Subject: Hand-held cherry pitter

Hello,

We sell kitchen tools to household shops and need a cherry pitter for home cooks who do a bowl at a time for jam or cake. It pits one cherry per squeeze in one hand. We plan on 200,000 a year.

Fruit is 20 to 26 mm across with stones up to 9 mm. The largest cherry must go in with at least 10 mm of finger room above it. The stone must leave the fruit, and the fruit must come off the tool by itself when the hand opens. Please design for 40 N at the stone. The thumb should need no more than 70 N, and the hand should never have to span more than 90 mm. Some people will squeeze as hard as they can with no fruit in it. Take 150 N at the thumb, and nothing may bend. It should last 10,000 squeezes.

For the drawer it must lock, and one finger must unlock it with 15 N or less. Locked, it goes into a carton of 160 x 95 x 30 mm inside. It should weigh no more than 100 g.

Cherry juice is acid and stains, and the tool will go through the dishwasher, often dirty. It must rinse clean, with no hollow that holds juice, and meet the EU food contact rules (1935/2004).

The works cost should stay under 4 dollars, packing aside. Our factory is a general housewares maker. It moulds plastics, casts light metals, machines, welds, polishes, and works sheet, strip and wire. Local suppliers do plating, heat treatment, rubber and glass, and we buy standard hardware from catalogues.

Please send us a design we can tool up from.

Kind regards,
Purchasing, kitchen tools

The designer's answer:

**What the cherry and the hand ask**

1. Two load cases govern. In pitting, 40 N acts at the stone. In an empty squeeze, 150 N acts at the thumb and runs into whatever ends the stroke. Acid juice and the dishwasher act on every piece.

2. The arms are hinged at the rear, with the cup 109.5 mm ahead of the pivot.
   - A straight push rod loses. It needs about 37 mm between the cup's seat and its guide for fruit and fingers, and about 42 mm above the guide for a stroke that ends 5 mm past the seat. That is 79 mm, so a guide longer than about 10 mm breaks the 90 mm hand span. The guide would also slide in juice.
   - Pliers lose too. With 80 mm handles in a 160 mm carton, the jaw is about 65 mm long. A 54 mm rod on that arc turns through 48°, against 28° at a radius of 110 mm.

3. The thumb presses 82 mm from the pivot. Pitting needs 40 × 110 = 4400 N mm, and the return spring takes about 660, so the thumb gives 5060 / 82 = 62 N. Pressing over the plunger would need less force, but the open span there is about 91 mm with hinge play. At the dimple it is about 76 mm.

**Stone out, fruit off**

4. The cup is 6 mm deep with an 11 mm hole, which leaves 1 mm a side round a 9 mm stone. The plunger is 5.5 mm rod. Its tip has a 4.5 mm hollow that centres the stone and a 0.4 mm bevel that leaves a cutting rim.

5. The rod bends through 16° at 70 mm radius, roughly along its swing. A straight rod on the same seat would strike the edge of the cup's hole.

6. A fixed fork strips the fruit. A sprung sleeve on the rod would also do it, but adds pieces and a gap full of juice. The fork's underside is 41 mm over the cup's seat. Its slot is 8.5 mm wide, 1.5 mm a side round the rod.

7. The tip has to rise out of the fruit, which sets the opening. At full opening its lowest edge is 4.3 mm above the fork's underside, and a 20 mm cherry bulges only 1 mm into the slot. The arm swings 28.5° in all, and the tip travels 55 mm.

8. The stroke ends when the upper arm's roof lands on the stripper's knee, with the tip 7.6 mm past the seat. The knee takes 150 × 82 / 95 = 130 N. The plunger's 8 mm collar has then entered the slot and props the 1 mm leg after about 0.3 mm of tipping. That much tip bends the leg to 3 × 193,000 × 0.3 × 0.5 / 36² = 67 MPa.

**Thin steel that stays stiff**

9. The arms are pressed channels in 304 stainless: 0.8 mm below, 1 mm above, where the sheet also carries the plunger's bending. Two flat arms of 24 × 2 mm, 120 mm long, weigh 91 g before anything is fitted. A channel with a 21 × 1 mm roof, 4.6 mm high overall, has a second moment of about 40 mm⁴, against 16 for that flat bar, on less steel. Behind the head, the lower arm's walls rise from 4.3 to 8 mm. In an empty squeeze with the fingers spread along the belly and the palm over the hinge, the knee's 130 N acts 48.5 mm from the belly's middle, against half the fingers' 266 N at 17.5 mm: 130 × 48.5 − 133 × 17.5 = about 4000 N mm. At the drain hole that gives about 120 MPa in the walls' rims and 170 at the hole's edge. Walls of 4.3 mm would see about 300 in their rims, and bend.

10. The cost aim decides for coil and dies. Cast stainless arms would save welds, but every one needs its own wax and shell. Light-metal castings would need a coating that survives juice and the dishwasher. For the same reason the joints are rivets and welds, with no screws.

**Springing open, staying shut**

11. One leaf of hard 301 strip, 12 × 0.6 mm, folds round the pivot rivet. A coil spring would trap pulp between its turns. The leaf gives about 14 N mm per degree and is formed 28° wider than it sits with the arms half shut, at 25°. As the fruit comes off, 13° above that pose, the tip still gets (28 − 13) × 14 / 110 = 1.9 N.

12. The latch is a strip on a second rivet, 7 mm from the pivot. Grip down, its cam props the upper arm's tail. The tail's push passes behind the latch's rivet, so it holds the grip against the lower arm's turned-up heel without friction. The arms lock half shut, because the open tool is about 100 mm high and the carton is 95.

13. Two spring washers drag on the latch's eye, so that it stays up while pitting. By estimate they give 5.8 N mm, against 0.15 from the latch's weight.

14. The upper arm's cheeks land on that eye, which ends the opening. The cheeks run with 0.2 mm a side between the ears.

**Making, at 200,000 a year**

- Lower arm, upper arm and cup: blanked from coil, drawn, trimmed, then pierced, so that the holes stay true. They need one thickness, walls open to the punch and round bends.
- Stripper: progressive die. It is separate from the cup because our dies can't bend a strip once it is drawn.
- Latch and leaf spring: cropped from strip of their own width and bent on a multi-slide. The spring is bent across the grain.
- Plunger: wire cut, headed, bevelled and bent, its tip drilled. Our bender upsets only a plain head, so collar, cone and square spigot are milled.
- Rivets: cold headed with solid ends, which an orbiting punch rolls to a dome with little swelling of the shank. Hollow ends would roll over more easily, but keep a pit up to 2 mm wide and over 1 mm deep.
- Bought: curved spring washers, 2.6 × 4.5 × 0.15 mm. This is a special size, because the DIN 137 washer for M2.5 is wider than the latch's eye and the cheeks would land on it. It isn't catalogue hardware, so this stays open: Purchasing has to agree to a special order, or the eye must be redrawn to suit a standard washer.

**Order of assembly**

1. Drop the cup into the lower arm and weld it all round at the hole's edge.
2. Stand the stripper's foot against the cup's flange, which locates it, and spot weld it twice. Then weld it all round: on top where it meets the flange, elsewhere through the floor from below. Polish the frame.
3. Slide the latch and its washers between the ears on a short pin. Push the pin out with the rear rivet and roll the rivet over to a fixed height.
4. Rivet the plunger into the upper arm, with its collar's cone in a split nest.
5. Lay in the leaf spring and lower the upper arm, with the plunger in the fork.
6. Line up the holes with a pointed pin, push it out with the pivot rivet and roll that over.

**Check against the email**

- Finger room of 10 mm: met, about 14 mm over a 26 mm cherry.
- Stone out with 70 N at the thumb: 62 N by the sum above, to be tested. The force a real cherry needs is uncertain.
- Fruit comes off by itself: to be tested. The tip clears the fruit, but with only 2 N behind it. If fruit sticks, the leaf must press harder, which also raises the thumb's 62 N.
- Span of 90 mm: met, about 76 mm with play.
- 150 N with nothing bent: to be tested. The upper arm sees about 170 MPa at the dimple. The stripper's leg is estimated at 100 MPa, yielding near 250 N, and the lower arm at 170 MPa at the edge of its drain hole. The test has to include a grip with the fingers spread along the belly.
- 10,000 squeezes: to be tested. The spring is estimated at 950 MPa, 1025 inside its fold, and 130,000 strokes. That is too high for a very long life. A second leaf would cure it, at a cost.
- Unlocking with 15 N: to be tested, estimated at 13 N, or 0.6 N with the arms squeezed.
- Carton of 160 x 95 x 30 mm: met. Locked, the tool is 136 mm long, about 82 mm high with play and 25.4 mm wide.
- 100 g: met, 93 g.
- Rinses clean, with no hollow that holds juice: missed in part. The cup's lap and the stripper's foot are welded shut. A 5 mm hole drains the lower arm's belly, which would otherwise hold about 1 ml until the tool is tipped. The rivets' ends are solid, and the latch's grip is a half turn with a 2.6 mm mouth, as a closed roll would keep its juice. But thin gaps remain at the hinge, and slits of a fraction of a millimetre outside the foot's weld. A trial with dried juice must show that the hinge still swings freely, that these gaps rinse clean and that the belly empties through its hole. If the hinge fails, it needs wider gaps, which have to be worked out and which the model doesn't have. If the slits fail, the foot's weld has to reach its edges.
- Food contact: to be tested. All pieces are unplated stainless.
- Dishwasher: to be tested over repeated dirty loads, for rust at the welds and in the hinge's gaps.
- 4 dollars: not costed. Coil-fed pressing, strip parts and rivets serve it; the plunger's milled head, the foot's long weld and the solid rivets work against it. The costing and the open points here come before tooling up.

Known trade-offs and open points:

- The tip leaves the fork at each opening and has to find the slot again. By estimate the play in the pivot's holes lets it stray up to about 1.5 mm sideways, which is all that the slot has a side. A trial must show that it always finds the slot; if not, these holes need a closer fit.
- It is 1.6 mm off the hole's centre when fully shut.
- Juice that reaches the belly drips through its drain onto the fingers. We have to ask you whether that will do; if not, belly and drain must be redrawn.
- Pulling the locked arms apart starts to bend the latch at an estimated 13 to 14 N on the nose. This is unsolved: the latch needs a stiffer cam, or you must tell us what pull the lock has to take.

design.py (build123d, millimetres) builds the pieces and their assembly, and ends with product, the parts list, where each made piece names the folder of its shop programs. Its other words: bodies: what moves as one, the first standing still; joins: how the copies of a body hold; joints: a tree, each at 0 in the pose drawn; after: joints that move first; holds_by: the pair that keeps a setting, or hand, or load; flexible: thin and springy; stops: copies that meet at the end of a range; springs: their two ends; order: each copy with the way it comes from, and how far; show: about six seconds of the product at work; stands: false if it is held, hung or bolted down; set: formed after fitting; yearly: how many are made in a year; spec: the ratings, loads, sizes and flows of such a product.

FILE: design.py
from math import hypot, pi, radians, sin, tan

from build123d import *


T = 0.8  # sheet of the lower arm and the cup
FORM_H = 30  # reach of a press form, before the walls are trimmed
PLAY = 0.2  # a side, between pieces that pass each other
UP = (Align.CENTER, Align.CENTER, Align.MIN)
DOWN = (Align.CENTER, Align.CENTER, Align.MAX)

# Lower arm: the origin is on the cup's axis, under the floor
HEAD_R = 12.7
HEAD_HOLE = 21.6  # the cup hangs through it
LOWER_HALF = 8.5  # half the width over the ears
LOWER_SIDE = [(0, 9), (47, 12.7), (100, LOWER_HALF)]  # an arc: along, half width
LOWER_WALL, LOWER_EDGE_R = 4.3, 1.6
GRIP_WALL, RISE_FROM, RISE_TO = 8, 14, 30  # behind the head the walls rise, as a hard squeeze bends the arm most at the belly
HEEL_X, HEEL_SLOPE = 117.5, 45  # the floor's end is turned up, and stops the latch
LOWER_END, HEEL_H = 120.4, 3.5
NECK_R, WAIST_R, BLEND_R = 3, 30, 4
BELLY_X, BELLY_L, BELLY_W, BELLY_DEPTH = 63, 70, 18, 2.2
DRAIN_D = 5  # at the belly's lowest point, clear of the leaf spring's toe
PIVOT = Vector(109.5, 0, 11.2)
EAR_R, EAR_DROP = 10.2, 15  # a half circle over a half ellipse

# Rivets: the rear one lies down a slope from the pivot, and the latch swings on it
PIVOT_D, GUIDE_D, RIVET_PLAY = 3, 2.5, 0.1
PIVOT_HEAD, GUIDE_HEAD, RIVET_DOME, RIVET_RIM = 5, 4, 1.3, 0.2
RIVET_LIP, RIVET_END = 0.7, 0.8  # the solid end, rolled to a dome on the far ear: its overhang round the shank, and its height
RIVET_LEAD, RIVET_LEAD_L = 0.3, 0.6  # that end is pointed, to find the holes
RIVET_PITCH, SLOPE = 7, 18
GUIDE = PIVOT + Vector(RIVET_PITCH, 0, 0).rotate(Axis.Y, SLOPE)

# Upper arm: the origin is on the pivot
UPPER_T = 1  # its seat takes the plunger's bending
ARM_ANGLE = 25
OPEN = 15  # the cheeks land on the latch's eye, with the tip drawn up through the fork and out of the fruit
SHUT = 13.5  # the roof lands on the stripper's knee, straight over its leg, with the tip 7 mm through the cup
UPPER_HALF = LOWER_HALF - T - PLAY
UPPER_SIDE = [(-114, 7.3), (-60, 12), (-11, UPPER_HALF)]  # an arc: along, half width. It ends ahead of the ears, so the arm is parallel between them
UPPER_RIM, UPPER_EDGE_R = 5.4, 2.2
CROWN = [(-130, 8.8), (-55, 12), (25, 8.6)]  # the ridge: along, height
CROWN_AXIS = -33  # the ridge is turned about this level
TAIL_X, TAIL_SLOPE, TAIL_R = 7.5, 70, 3.5
TAIL_RIM = 6.9  # the edge that rests on the latch's cam
DIMPLE_X, DIMPLE_FLOOR, DIMPLE_ALONG_R, DIMPLE_ACROSS_R = -82, 10, 32, 14
PLUNGER_X, SEAT_D, SEAT_Z = -108.3, 7.2, 9.4
CHEEK_R, CHEEK_FRONT, CHEEK_BACK, SHOULDER_END = 4.1, -8, 5.6, 7.6  # the shoulder's end is measured from the pivot

# Plunger: the origin is on top of its collar
PLUNGER_D = 5.5
PLUNGER_ROOT, PLUNGER_BEND, PLUNGER_R, PLUNGER_TIP = 17.8, 16, 70, 16.2
COLLAR_D, COLLAR_H, COLLAR_LEAD = 8, 2.2, 2.2  # enters the fork at the end of the stroke and props the leg against tipping
SPIGOT_W, SPIGOT_R = 5.6, 1.6  # a square spigot in a square hole keeps the rod's curve in the plane of the swing
# Collar and spigot are finished before riveting. They are milled from a plain head, as the shop can't bend a blank from its header
BUTTON_D, BUTTON_H = 6.8, 0.8
HOLLOW_D, HOLLOW_H, TIP_BEVEL = 4.5, 1.35, 0.4  # the hollow centres the stone; with the bevel it leaves a cutting rim

# Stripper, in the lower arm's axes. A bent strip is a list of legs: straight length, turn to the left, inside radius
STRIPPER_T = 1
STRIPPER_START = (9, T + STRIPPER_T / 2)
STRIPPER_LEGS = [(11.9, 96.5, 1.2), (34.5, 84.5, 1.2), (8.4, 14, 3), (4.4, -24, 3), (4.6, 0, 0)]  # foot, leg, fork, dip, prongs
FOOT_HALF, FORK_HALF = 8.6, 7.6
FORK_SIDE = [(16, FORK_HALF), (9.7, 7.1), (9.4, 6.7), (2, 6.5), (-2, 5.9)]  # along, half width
SLOT_W, SLOT_END, PRONG_R = 8.5, 9.1, 0.7

# Cup, in the lower arm's axes. Its flange lies flat on the floor, beside the stripper's foot.
# The two are pieces of their own, as the shop's dies can't bend a strip once it is drawn
CUP_TOP, CUP_SEAT = 2 * T, -4.4
CUP_SEAT_R, CUP_MOUTH_R, CUP_BOTTOM_R, CUP_LIP_R = 8.5, 9.5, 3.4, 0.9
CUP_RIM_R, CUP_HOLE = 11.3, 11
FOOT_R = CUP_RIM_R + 0.1  # the foot fits round the flange, which locates it for welding

# Spring washers, one on each end of the latch's eye: each presses with 8 N, and their drag keeps the latch where it is put
WASHER_D, WASHER_T = 4.5, 0.15  # no wider than the eye, on which the cheeks land
WASHER_FREE, WASHER_GAP = 0.45, 0.3  # the free height, as drawn, and the room between eye and ear

# Latch: one strip, curled round the rear rivet, which is the origin. Grip up, its cam leaves the upper arm's tail free;
# grip down on the heel, the cam props the tail past centre, so that the leaf spring holds it there
LATCH_T, LATCH_HALF = 1, LOWER_HALF - T - WASHER_GAP
EYE_R, CURL, CURL_END, CAM_ANGLE = (GUIDE_D + RIVET_PLAY / 2) / 2, 260, 1.1, 73
EYE_OUT = EYE_R + LATCH_T
CAM_RISE = TAIL_RIM - RIVET_PITCH * sin(radians(ARM_ANGLE - SLOPE)) - EYE_OUT - RIVET_PLAY / 2
LATCH_LEGS = [(CURL_END, -CURL, EYE_R), (CAM_RISE, -158, EYE_R), (3.5, 58, 1.2), (6.3, -180, 1.3), (CURL_END, 0, 0)]  # eye, cam, ramp, and a grip of half a turn, open to rinse
CAM_HALF = UPPER_HALF - UPPER_T - 2 * PLAY  # the cam passes between the cheeks
WAIST_FROM, WAIST_TO = 2.7, 3.2  # its length: from this far up the cam to this far down the ramp
LOCK, FREE = 28, 23  # its swing: down to the heel, and up until the waist's steps meet the cheeks

# Leaf spring: the origin is on the pivot
SPRING_T, SPRING_W, SPRING_SLOPE = 0.6, 12, 8
FOLD_R, SPRING_V, FOLD_BEARS = 2.4, 37, 55  # the fold, the upper leg, and how far round the pivot rivet the fold bears
SPRING_FREE = 28  # formed so many degrees wider than it sits, so that it still presses when the fruit comes off
SPRING_LEGS = [(2.8, -28, 8), (45.7, 180 - SPRING_V, FOLD_R), (80, 20, 4), (3, 0, 0)]  # toe, lower leg, upper leg, its end


def strip_line(start, heading, legs, t):
    """The middle line of a bent strip."""
    at, way = Vector(start), Vector(1, 0).rotate(Axis.Z, heading)
    with BuildLine() as line:
        for length, turn, radius in legs:
            at = Line(at, at + way * length) @ 1
            if turn:
                at, way = JernArc(at, way, radius + t / 2, turn) @ 1, way.rotate(Axis.Z, turn)
    return line.wire()


def bent_strip(line, t, width):
    with BuildPart() as strip:
        with BuildSketch(Plane.XZ):
            trace(line, line_width=t)
        extrude(amount=width / 2, both=True)
    return strip.part


def barrel(along_r, across_r, x, z):
    """A ring about y, whose outer face is curved by both radii."""
    with BuildPart() as ring:
        with BuildSketch(Location((along_r - across_r, 0), 180)):
            Circle(across_r)
        revolve(axis=Axis.Y)
    return Pos(x, 0, z) * ring.part


def wall_edges(form, way):
    """Where a form's upright walls meet its roof (way 1) or its floor (-1)."""
    cover = form.faces().filter_by(lambda face: way * face.normal_at().Z > 0.1).edges()
    return [edge for edge in form.faces().filter_by(lambda face: abs(face.normal_at().Z) < 0.01).edges() if edge in cover]


def lower_plan(inset=0):
    with BuildSketch() as plan:
        with BuildLine():
            ThreePointArc(*LOWER_SIDE)
            Polyline(LOWER_SIDE[-1], (LOWER_END + FORM_H, LOWER_HALF), (LOWER_END + FORM_H, 0), (0, 0), LOWER_SIDE[0])
        make_face()
        mirror(about=Plane.XZ)
        Circle(HEAD_R)
        fillet(plan.vertices().filter_by_position(Axis.X, 1, HEAD_R), NECK_R)
        fillet(plan.vertices().filter_by_position(Axis.X, BELLY_X, PIVOT.X), WAIST_R)
        if inset:
            offset(amount=-inset, kind=Kind.INTERSECTION)
    return plan.sketch


def lower_form(inset=0):
    """The lower arm's outside as a solid or, inset by the sheet, the room in it."""
    across, along = ((size**2 / 4 + BELLY_DEPTH**2) / (2 * BELLY_DEPTH) for size in (BELLY_W, BELLY_L))
    heel = Plane((HEEL_X, 0, 0), z_dir=Vector(0, 0, 1).rotate(Axis.Y, -HEEL_SLOPE))
    with BuildPart() as form:
        add(barrel(along - inset, across - inset, BELLY_X, along - BELLY_DEPTH))
        split(bisect_by=Plane.XY.offset(inset), keep=Keep.BOTTOM)
        with BuildSketch(Plane.XY.offset(inset)):
            add(lower_plan(inset))
        extrude(amount=FORM_H)
        split(bisect_by=heel.offset(inset))
        fillet(form.edges().sort_by_distance(heel.origin)[0], BLEND_R - inset)
        fillet(wall_edges(form, -1), LOWER_EDGE_R - inset)
        fillet(form.faces().sort_by(Axis.Z)[0].edges(), BLEND_R + inset)
    return form.part


def make_lower_arm():
    with BuildPart() as arm:
        add(lower_form())
        add(lower_form(T), mode=Mode.SUBTRACT)
        with BuildSketch(Plane.XZ) as side:
            with Locations((PIVOT.X, PIVOT.Z)):
                Ellipse(EAR_R, EAR_DROP)
                Rectangle(2 * EAR_R, EAR_DROP, align=(Align.CENTER, Align.MIN), mode=Mode.SUBTRACT)
                Circle(EAR_R)
            with Locations((PIVOT.X, LOWER_WALL), (LOWER_END, HEEL_H)):
                Rectangle(2 * LOWER_END, 10, align=Align.MAX)
            Polygon((RISE_FROM, LOWER_WALL), (PIVOT.X, LOWER_WALL), (PIVOT.X, GRIP_WALL), (RISE_TO, GRIP_WALL), align=None)
            fillet([side.vertices().sort_by_distance(at)[0] for at in ((PIVOT.X - EAR_R, GRIP_WALL), (HEEL_X, HEEL_H))], T)
        extrude(amount=HEAD_R + 1, both=True, mode=Mode.INTERSECT)
        Hole(HEAD_HOLE / 2)
        with Locations((BELLY_X, 0, 0)):
            Hole(DRAIN_D / 2)
        for at, d in ((PIVOT, PIVOT_D), (GUIDE, GUIDE_D)):
            with Locations(Location(at, (90, 0, 0))):
                Hole((d + RIVET_PLAY) / 2)
    return arm.part


def cup_form(inset=0):
    """All that lies over the cup's underside or, inset by the sheet, over its top."""
    lean = (CUP_MOUTH_R - CUP_SEAT_R) / (CUP_TOP - CUP_SEAT)
    out = T - inset
    grow = out * (hypot(1, lean) - lean)
    with BuildPart() as form:
        with BuildSketch(Plane.XZ) as section:
            Polygon((0, CUP_SEAT - out), (CUP_SEAT_R + grow, CUP_SEAT - out), (CUP_MOUTH_R + grow, CUP_TOP - out),
                    (FORM_H, CUP_TOP - out), (FORM_H, FORM_H / 2), (0, FORM_H / 2), align=None)
            fillet(section.vertices().sort_by_distance((CUP_SEAT_R, CUP_SEAT))[0], CUP_BOTTOM_R + out)
            fillet(section.vertices().sort_by_distance((CUP_MOUTH_R, CUP_TOP))[0], CUP_LIP_R + inset)
        revolve(axis=Axis.Z)
    return form.part


def make_cup():
    with BuildPart() as cup:
        add(cup_form())
        add(cup_form(T), mode=Mode.SUBTRACT)
        Cylinder(CUP_RIM_R, FORM_H, mode=Mode.INTERSECT)
        Hole(CUP_HOLE / 2)
    return cup.part


def stripper_line():
    return strip_line(STRIPPER_START, 0, STRIPPER_LEGS, STRIPPER_T)


def make_stripper():
    line = stripper_line()
    leg = line.edges().sort_by(SortBy.LENGTH)[-1]
    low, high = (leg @ 0).Y, (leg @ 1).Y
    with BuildPart() as stripper:
        add(bent_strip(line, STRIPPER_T, 2 * FOOT_HALF))
        with BuildSketch(Plane.YZ):  # the leg narrows toward the fork
            Polygon((0, 0), (FOOT_HALF, 0), (FOOT_HALF, low), (FORK_HALF, high), (FORK_HALF, 2 * high), (0, 2 * high), align=None)
            mirror(about=Plane.YZ)
        extrude(amount=FORM_H, both=True, mode=Mode.INTERSECT)
        with BuildSketch(Plane.XY.offset(high)) as scrap:  # what is cut away beside and between the prongs
            (root, _), (tip, _) = FORK_SIDE[0], FORK_SIDE[-1]
            Polygon(*FORK_SIDE, (tip, SLOT_W / 2), (0, SLOT_W / 2), (0, 0), (-HEAD_R, 0), (-HEAD_R, HEAD_R), (root, HEAD_R), align=None)
            fillet([v for v in scrap.vertices() if abs(v.X - tip) < 0.01], PRONG_R)
            mirror(about=Plane.XZ)
            with Locations((SLOT_END - HEAD_R, 0)):
                SlotOverall(2 * HEAD_R, SLOT_W)
        extrude(amount=5, both=True, mode=Mode.SUBTRACT)
        Cylinder(FOOT_R, FORM_H, mode=Mode.SUBTRACT)
    return stripper.part


def upper_plan(inset=0):
    with BuildSketch() as plan:
        with BuildLine():
            side = ThreePointArc(*UPPER_SIDE)
            Polyline(UPPER_SIDE[-1], (3 * TAIL_X, UPPER_HALF), (3 * TAIL_X, 0))
            mirror(about=Plane.XZ)
            x, y = UPPER_SIDE[0]
            TangentArc((x, y), (x, -y), tangent=-(side % 0))
        make_face()
        fillet(plan.vertices().filter_by_position(Axis.X, DIMPLE_X, 0), WAIST_R)
        if inset:
            offset(amount=-inset, kind=Kind.INTERSECTION)
    return plan.sketch


def upper_form(inset=0):
    """The upper arm's outside as a solid or, inset by the sheet, the room in it."""
    tail = Plane((TAIL_X, 0, TAIL_RIM), z_dir=Vector(0, 0, 1).rotate(Axis.Y, TAIL_SLOPE))
    with BuildPart() as form:
        with BuildSketch(Plane.XY.offset(CROWN_AXIS)):
            with BuildLine():
                ridge = Spline([(x, z - inset - CROWN_AXIS) for x, z in CROWN])
                Polyline(ridge @ 0, (CROWN[0][0], 0), (CROWN[-1][0], 0), ridge @ 1)
            make_face()
        revolve(axis=Axis((0, 0, CROWN_AXIS), (1, 0, 0)), revolution_arc=180)
        with BuildSketch(Plane.XY.offset(-2 * CHEEK_R)):
            add(upper_plan(inset))
        extrude(amount=FORM_H, mode=Mode.INTERSECT)
        split(bisect_by=tail.offset(-inset), keep=Keep.BOTTOM)
        fillet(form.faces().filter_by(GeomType.REVOLUTION).edges().sort_by(Axis.X)[-1], TAIL_R - inset)
        fillet(wall_edges(form, 1), UPPER_EDGE_R - inset)
        add(barrel(DIMPLE_ALONG_R + inset, DIMPLE_ACROSS_R + inset, DIMPLE_X, DIMPLE_FLOOR + DIMPLE_ALONG_R), mode=Mode.SUBTRACT)
        fillet(form.edges(Select.NEW), BLEND_R - inset)
        with Locations((PLUNGER_X, 0, SEAT_Z - inset)):
            seat_r = SEAT_D / 2 + inset * tan(pi / 8)
            Cone(seat_r, seat_r + 2, 2, align=UP, mode=Mode.SUBTRACT)
    return form.part


def spigot_section(play=0):
    with BuildSketch() as section:
        RectangleRounded(SPIGOT_W - play, SPIGOT_W - play, SPIGOT_R - play / 2)
    return section.sketch


def make_upper_arm():
    # Each cheek has a shoulder that lies on the latch's eye, square to the swing, when the arm is wide open
    root, end = (Vector(x, EYE_OUT + RIVET_PLAY / 2).rotate(Axis.Z, ARM_ANGLE + OPEN - SLOPE) for x in (0, SHOULDER_END))
    with BuildPart() as arm:
        add(upper_form())
        add(upper_form(UPPER_T), mode=Mode.SUBTRACT)
        with BuildSketch(Plane.XZ) as side:
            Polygon((-2 * PIVOT.X, UPPER_RIM), (CHEEK_FRONT, UPPER_RIM), (-CHEEK_R, 0), root, end, (CHEEK_BACK, TAIL_RIM),
                    (FORM_H, TAIL_RIM), (FORM_H, FORM_H), (-2 * PIVOT.X, FORM_H), align=None)
            Circle(CHEEK_R)
            fillet([side.vertices().sort_by_distance(at)[0] for at in ((CHEEK_FRONT, UPPER_RIM), (CHEEK_R, CHEEK_R), (CHEEK_BACK, TAIL_RIM))], UPPER_T / 2)
        extrude(amount=HEAD_R + 1, both=True, mode=Mode.INTERSECT)
        with Locations(Rotation(90, 0, 0)):
            Hole((PIVOT_D + RIVET_PLAY) / 2)
        extrude(Pos(PLUNGER_X, 0, SEAT_Z) * spigot_section(), amount=-UPPER_T, mode=Mode.SUBTRACT)
    return arm.part


def plunger_line():
    return strip_line((0, 0), -90, [(PLUNGER_ROOT, PLUNGER_BEND, PLUNGER_R), (PLUNGER_TIP, 0, 0)], 0)


def rod():
    """The plunger below the arm, as it is before it is riveted."""
    line = Plane.XZ * plunger_line()
    with BuildPart() as bent:
        with BuildSketch():
            Circle(PLUNGER_D / 2)
        sweep(path=line)
        chamfer(bent.faces().sort_by(Axis.Z)[0].edges(), TIP_BEVEL)
        with Locations(Plane(line @ 1, z_dir=-(line % 1))):
            Cone(HOLLOW_D / 2, 0, HOLLOW_H, align=UP, mode=Mode.SUBTRACT)
        Cylinder(COLLAR_D / 2, COLLAR_H, align=DOWN)
        with Locations((0, 0, -COLLAR_H)):
            Cone(PLUNGER_D / 2, COLLAR_D / 2, COLLAR_LEAD, align=DOWN)
    return bent.part


def make_plunger():
    with BuildPart() as plunger:
        add(rod())
        extrude(spigot_section(), amount=UPPER_T)
        with Locations((0, 0, UPPER_T)):
            Cylinder(BUTTON_D / 2, BUTTON_H, align=UP)
        fillet(plunger.edges().sort_by(Axis.Z)[-1], BUTTON_H / 2)
    return plunger.part


def latch_line():
    start = Vector(-CURL_END, EYE_R + LATCH_T / 2).rotate(Axis.Z, CAM_ANGLE + CURL)
    return strip_line(start, CAM_ANGLE + CURL, LATCH_LEGS, LATCH_T)


def make_latch():
    line = latch_line()
    cam, ramp = line.edges().filter_by(GeomType.LINE)[1:3]
    waist = line.trim(line.param_at_point(cam @ 0 + cam % 0 * WAIST_FROM), line.param_at_point(ramp @ 0 + ramp % 0 * WAIST_TO))
    with BuildPart() as latch:
        add(bent_strip(line, LATCH_T, 2 * LATCH_HALF))
        with Locations((0, -CAM_HALF - LATCH_HALF, 0), (0, CAM_HALF + LATCH_HALF, 0)):
            add(bent_strip(waist, LATCH_T + PLAY, 2 * LATCH_HALF), mode=Mode.SUBTRACT)
    return latch.part


def make_spring_washer():
    """A ring bowed about one diameter. The origin is on its crest, which bears on the latch's eye; its rim bears on the ear."""
    bow = WASHER_FREE - WASHER_T
    bow_r = (WASHER_D**2 / 4 + bow**2) / (2 * bow)
    with BuildPart() as washer:
        with BuildSketch(Plane.YZ), Locations((0, bow_r + WASHER_T)):
            Circle(bow_r + WASHER_T)
            Circle(bow_r, mode=Mode.SUBTRACT)
        extrude(amount=WASHER_D, both=True)
        Cylinder(WASHER_D / 2, WASHER_D, mode=Mode.INTERSECT)
        Hole((GUIDE_D + RIVET_PLAY) / 2)
    return washer.part


def spring_line():
    """Laid so that the pivot rivet bears in the fold."""
    line = strip_line((0, 0), SPRING_SLOPE - SPRING_LEGS[0][1], SPRING_LEGS, SPRING_T)
    fold = line.edges().filter_by(GeomType.CIRCLE).sort_by(Axis.X)[-1]
    return Pos(Vector(PIVOT_D / 2 - FOLD_R, 0).rotate(Axis.Z, -FOLD_BEARS) - fold.arc_center) * line


def make_leaf_spring():
    return bent_strip(spring_line(), SPRING_T, SPRING_W)


def rivet_length(d):
    """Under the head, before the end is rolled over."""
    end_r, cap = d / 2 + RIVET_LIP, RIVET_END - RIVET_RIM
    dome = pi * (end_r**2 * RIVET_RIM + cap * (3 * end_r**2 + cap**2) / 6)
    lead = RIVET_LEAD * RIVET_LEAD_L / 2 * pi * d
    return 2 * LOWER_HALF + (dome + lead) / (pi * d**2 / 4)


def rivet_section(d, head, rolled=True):
    """The origin is under the head; the shank points down."""
    grip, end_r = 2 * LOWER_HALF, d / 2 + RIVET_LIP
    end = grip if rolled else rivet_length(d)
    with BuildSketch() as section:
        with BuildLine():
            Polyline((head / 2, RIVET_RIM), (head / 2, 0), (d / 2, 0), (d / 2, -end), (0, -end), (0, RIVET_DOME))
            TangentArc((0, RIVET_DOME), (head / 2, RIVET_RIM), tangent=(1, 0))
        make_face()
        if rolled:
            with BuildLine():
                Polyline((0, -grip - RIVET_END), (0, -grip), (end_r, -grip), (end_r, -grip - RIVET_RIM))
                TangentArc((0, -grip - RIVET_END), (end_r, -grip - RIVET_RIM), tangent=(1, 0))
            make_face()
        else:
            Polygon((d / 2, RIVET_LEAD_L - end), (d / 2 - RIVET_LEAD, -end), (d / 2, -end), align=None, mode=Mode.SUBTRACT)
    return section.sketch


def make_rivet(d, head, rolled=True):
    with BuildPart() as rivet:
        with BuildSketch(Plane.XZ):
            add(rivet_section(d, head, rolled))
        revolve(axis=Axis.Z)
    return rivet.part


def make_pivot_rivet():
    return make_rivet(PIVOT_D, PIVOT_HEAD)


def make_latch_rivet():
    return make_rivet(GUIDE_D, GUIDE_HEAD)


BASE = Location((0, 0, T - CUP_SEAT))
HINGE = BASE * Location(PIVOT)
SWING = BASE * Location(GUIDE)
UPPER = HINGE * Rotation(0, ARM_ANGLE, 0)
THUMB = UPPER * Location((DIMPLE_X, 0, DIMPLE_FLOOR))
RIVET = Location((0, -LOWER_HALF, 0), (90, 0, 0))
SPRING_ENDS = [HINGE.position + Plane.XZ.from_local_coords(spring_line() @ end) for end in (0, 1)]

if __name__ == "__main__":
    assembly = Compound(children=[
        BASE * make_lower_arm(),  # Lower arm-1
        BASE * make_stripper(),  # Stripper-1
        BASE * make_cup(),  # Cup-1
        UPPER * make_upper_arm(),  # Upper arm-1
        UPPER * Location((PLUNGER_X, 0, SEAT_Z - UPPER_T)) * make_plunger(),  # Plunger-1
        SWING * make_latch(),  # Latch-1
        *[SWING * Location((0, side * LATCH_HALF, 0), (-side * 90, 0, 0)) * make_spring_washer() for side in (-1, 1)],  # Spring washer
        HINGE * make_leaf_spring(),  # Leaf spring-1
        HINGE * RIVET * make_pivot_rivet(),  # Pivot rivet-1
        SWING * RIVET * make_latch_rivet(),  # Latch rivet-1
    ])

STEEL = {"material": "stainless steel 304", "finish": "polished stainless steel"}
product = {
    "name": "Cherry pitter",
    "yearly": 200000,

    "pieces": {
        "Lower arm": {"folder": "lower_arm", **STEEL},
        "Stripper": {"folder": "stripper", **STEEL},
        "Cup": {"folder": "cup", **STEEL},
        "Upper arm": {"folder": "upper_arm", **STEEL},
        "Plunger": {"folder": "plunger", **STEEL, "set": True},
        "Latch": {"folder": "latch", **STEEL},
        "Leaf spring": {"folder": "leaf_spring", "material": "stainless spring steel 301", "finish": "stainless steel", "flexible": True},
        "Pivot rivet": {"folder": "pivot_rivet", **STEEL, "set": True},
        "Latch rivet": {"folder": "latch_rivet", **STEEL, "set": True},
        "Spring washer": {"bought": f"curved spring washer {GUIDE_D + RIVET_PLAY:g} x {WASHER_D} x {WASHER_T}, free height {WASHER_FREE}, 8 N",
                          "material": "stainless spring steel 301", "finish": "stainless steel", "flexible": True},
    },
    "stands": False,
    "bodies": {"frame": ["Lower arm-1"], "arm": ["Upper arm-1", "Plunger-1"], "catch": ["Latch-1"]},
    "joins": [
        ["Cup-1", "Lower arm-1", "weld"],  # a ring weld on the hole's edge, which shuts the lap against juice
        ["Stripper-1", "Lower arm-1", "weld"],  # two spot welds through foot and floor, with a cranked electrode, then a weld all round that shuts the gap under the foot
        ["Plunger-1", "Upper arm-1", "stake"],
        ["Latch rivet-1", "Lower arm-1", "stake"],  # rolled to a fixed height, which holds the ears on the spring washers without pressing them flat
        ["Pivot rivet-1", "Lower arm-1", "stake"],
    ],
    "joints": [
        {"name": "latch", "type": "hinge", "on": "frame", "moves": "catch", "at": SWING.position, "axis": [0, -1, 0],
         "range": [-LOCK, FREE], "holds_by": ["Spring washer-1", "Latch-1"]},
        {"name": "squeeze", "type": "hinge", "on": "frame", "moves": "arm", "at": HINGE.position, "axis": [0, -1, 0],
         "range": [-OPEN, SHUT], "after": {"latch": FREE}},  # only opening needs the grip up; the arm closes either way
    ],
    "stops": [
        {"joint": "latch", "at": -LOCK, "between": ["Latch-1", "Lower arm-1"]},
        {"joint": "latch", "at": FREE, "between": ["Latch-1", "Upper arm-1"]},
        {"joint": "squeeze", "at": -OPEN, "between": ["Upper arm-1", "Latch-1"]},
        {"joint": "squeeze", "at": SHUT, "between": ["Upper arm-1", "Stripper-1"]},
    ],
    "springs": [{"copy": "Leaf spring-1", "from": ["frame", SPRING_ENDS[0]], "to": ["arm", SPRING_ENDS[1]]}],
    "order": [
        {"put": ["Lower arm-1"]},
        {"put": ["Cup-1"], "from": [0, 0, 1], "travel": 12},
        {"put": ["Stripper-1"], "from": [0, 0, 1], "travel": 10},
        {"group": "tab", "steps": [{"put": ["Latch-1"]}, {"put": ["Spring washer-1"], "from": [0, -1, 0], "travel": 5},
                                   {"put": ["Spring washer-2"], "from": [0, 1, 0], "travel": 5}]},
        {"put": ["@tab"], "from": [0, 0, 1], "travel": 25},
        {"put": ["Latch rivet-1"], "from": [0, -1, 0], "travel": 25},  # it pushes out the short pin that carried the washers
        {"put": ["Leaf spring-1"], "from": [0, 0, 1], "travel": 30},
        {"group": "top", "steps": [{"put": ["Upper arm-1"]}, {"put": ["Plunger-1"], "from": Vector(0, 0, -1).rotate(Axis.Y, ARM_ANGLE), "travel": 15}]},
        {"put": ["@top"], "from": [0, 0, 1], "travel": 50},
        {"put": ["Pivot rivet-1"], "from": [0, -1, 0], "travel": 25},  # it pushes out the pointed pin that lined up cheeks and fold
    ],
    "show": [
        {"move": {"latch": FREE}, "seconds": 0.7},
        {"move": {"squeeze": -OPEN}, "seconds": 0.7},
        {"move": {"squeeze": SHUT}, "seconds": 1},
        {"move": {"squeeze": -OPEN}, "seconds": 0.8},
        {"move": {"squeeze": SHUT}, "seconds": 1},
        {"move": {"squeeze": 0}, "seconds": 0.8},
        {"move": {"latch": -LOCK}, "seconds": 0.7},
    ],
    # The load is a firm grip, on the closing stop
    "spec": {"size": [140, 2 * HEAD_R, None], "grams": 93, "loads": [{"on": "Upper arm-1", "newtons": 150, "at": THUMB.position, "way": -THUMB.z_axis.direction}]},
}
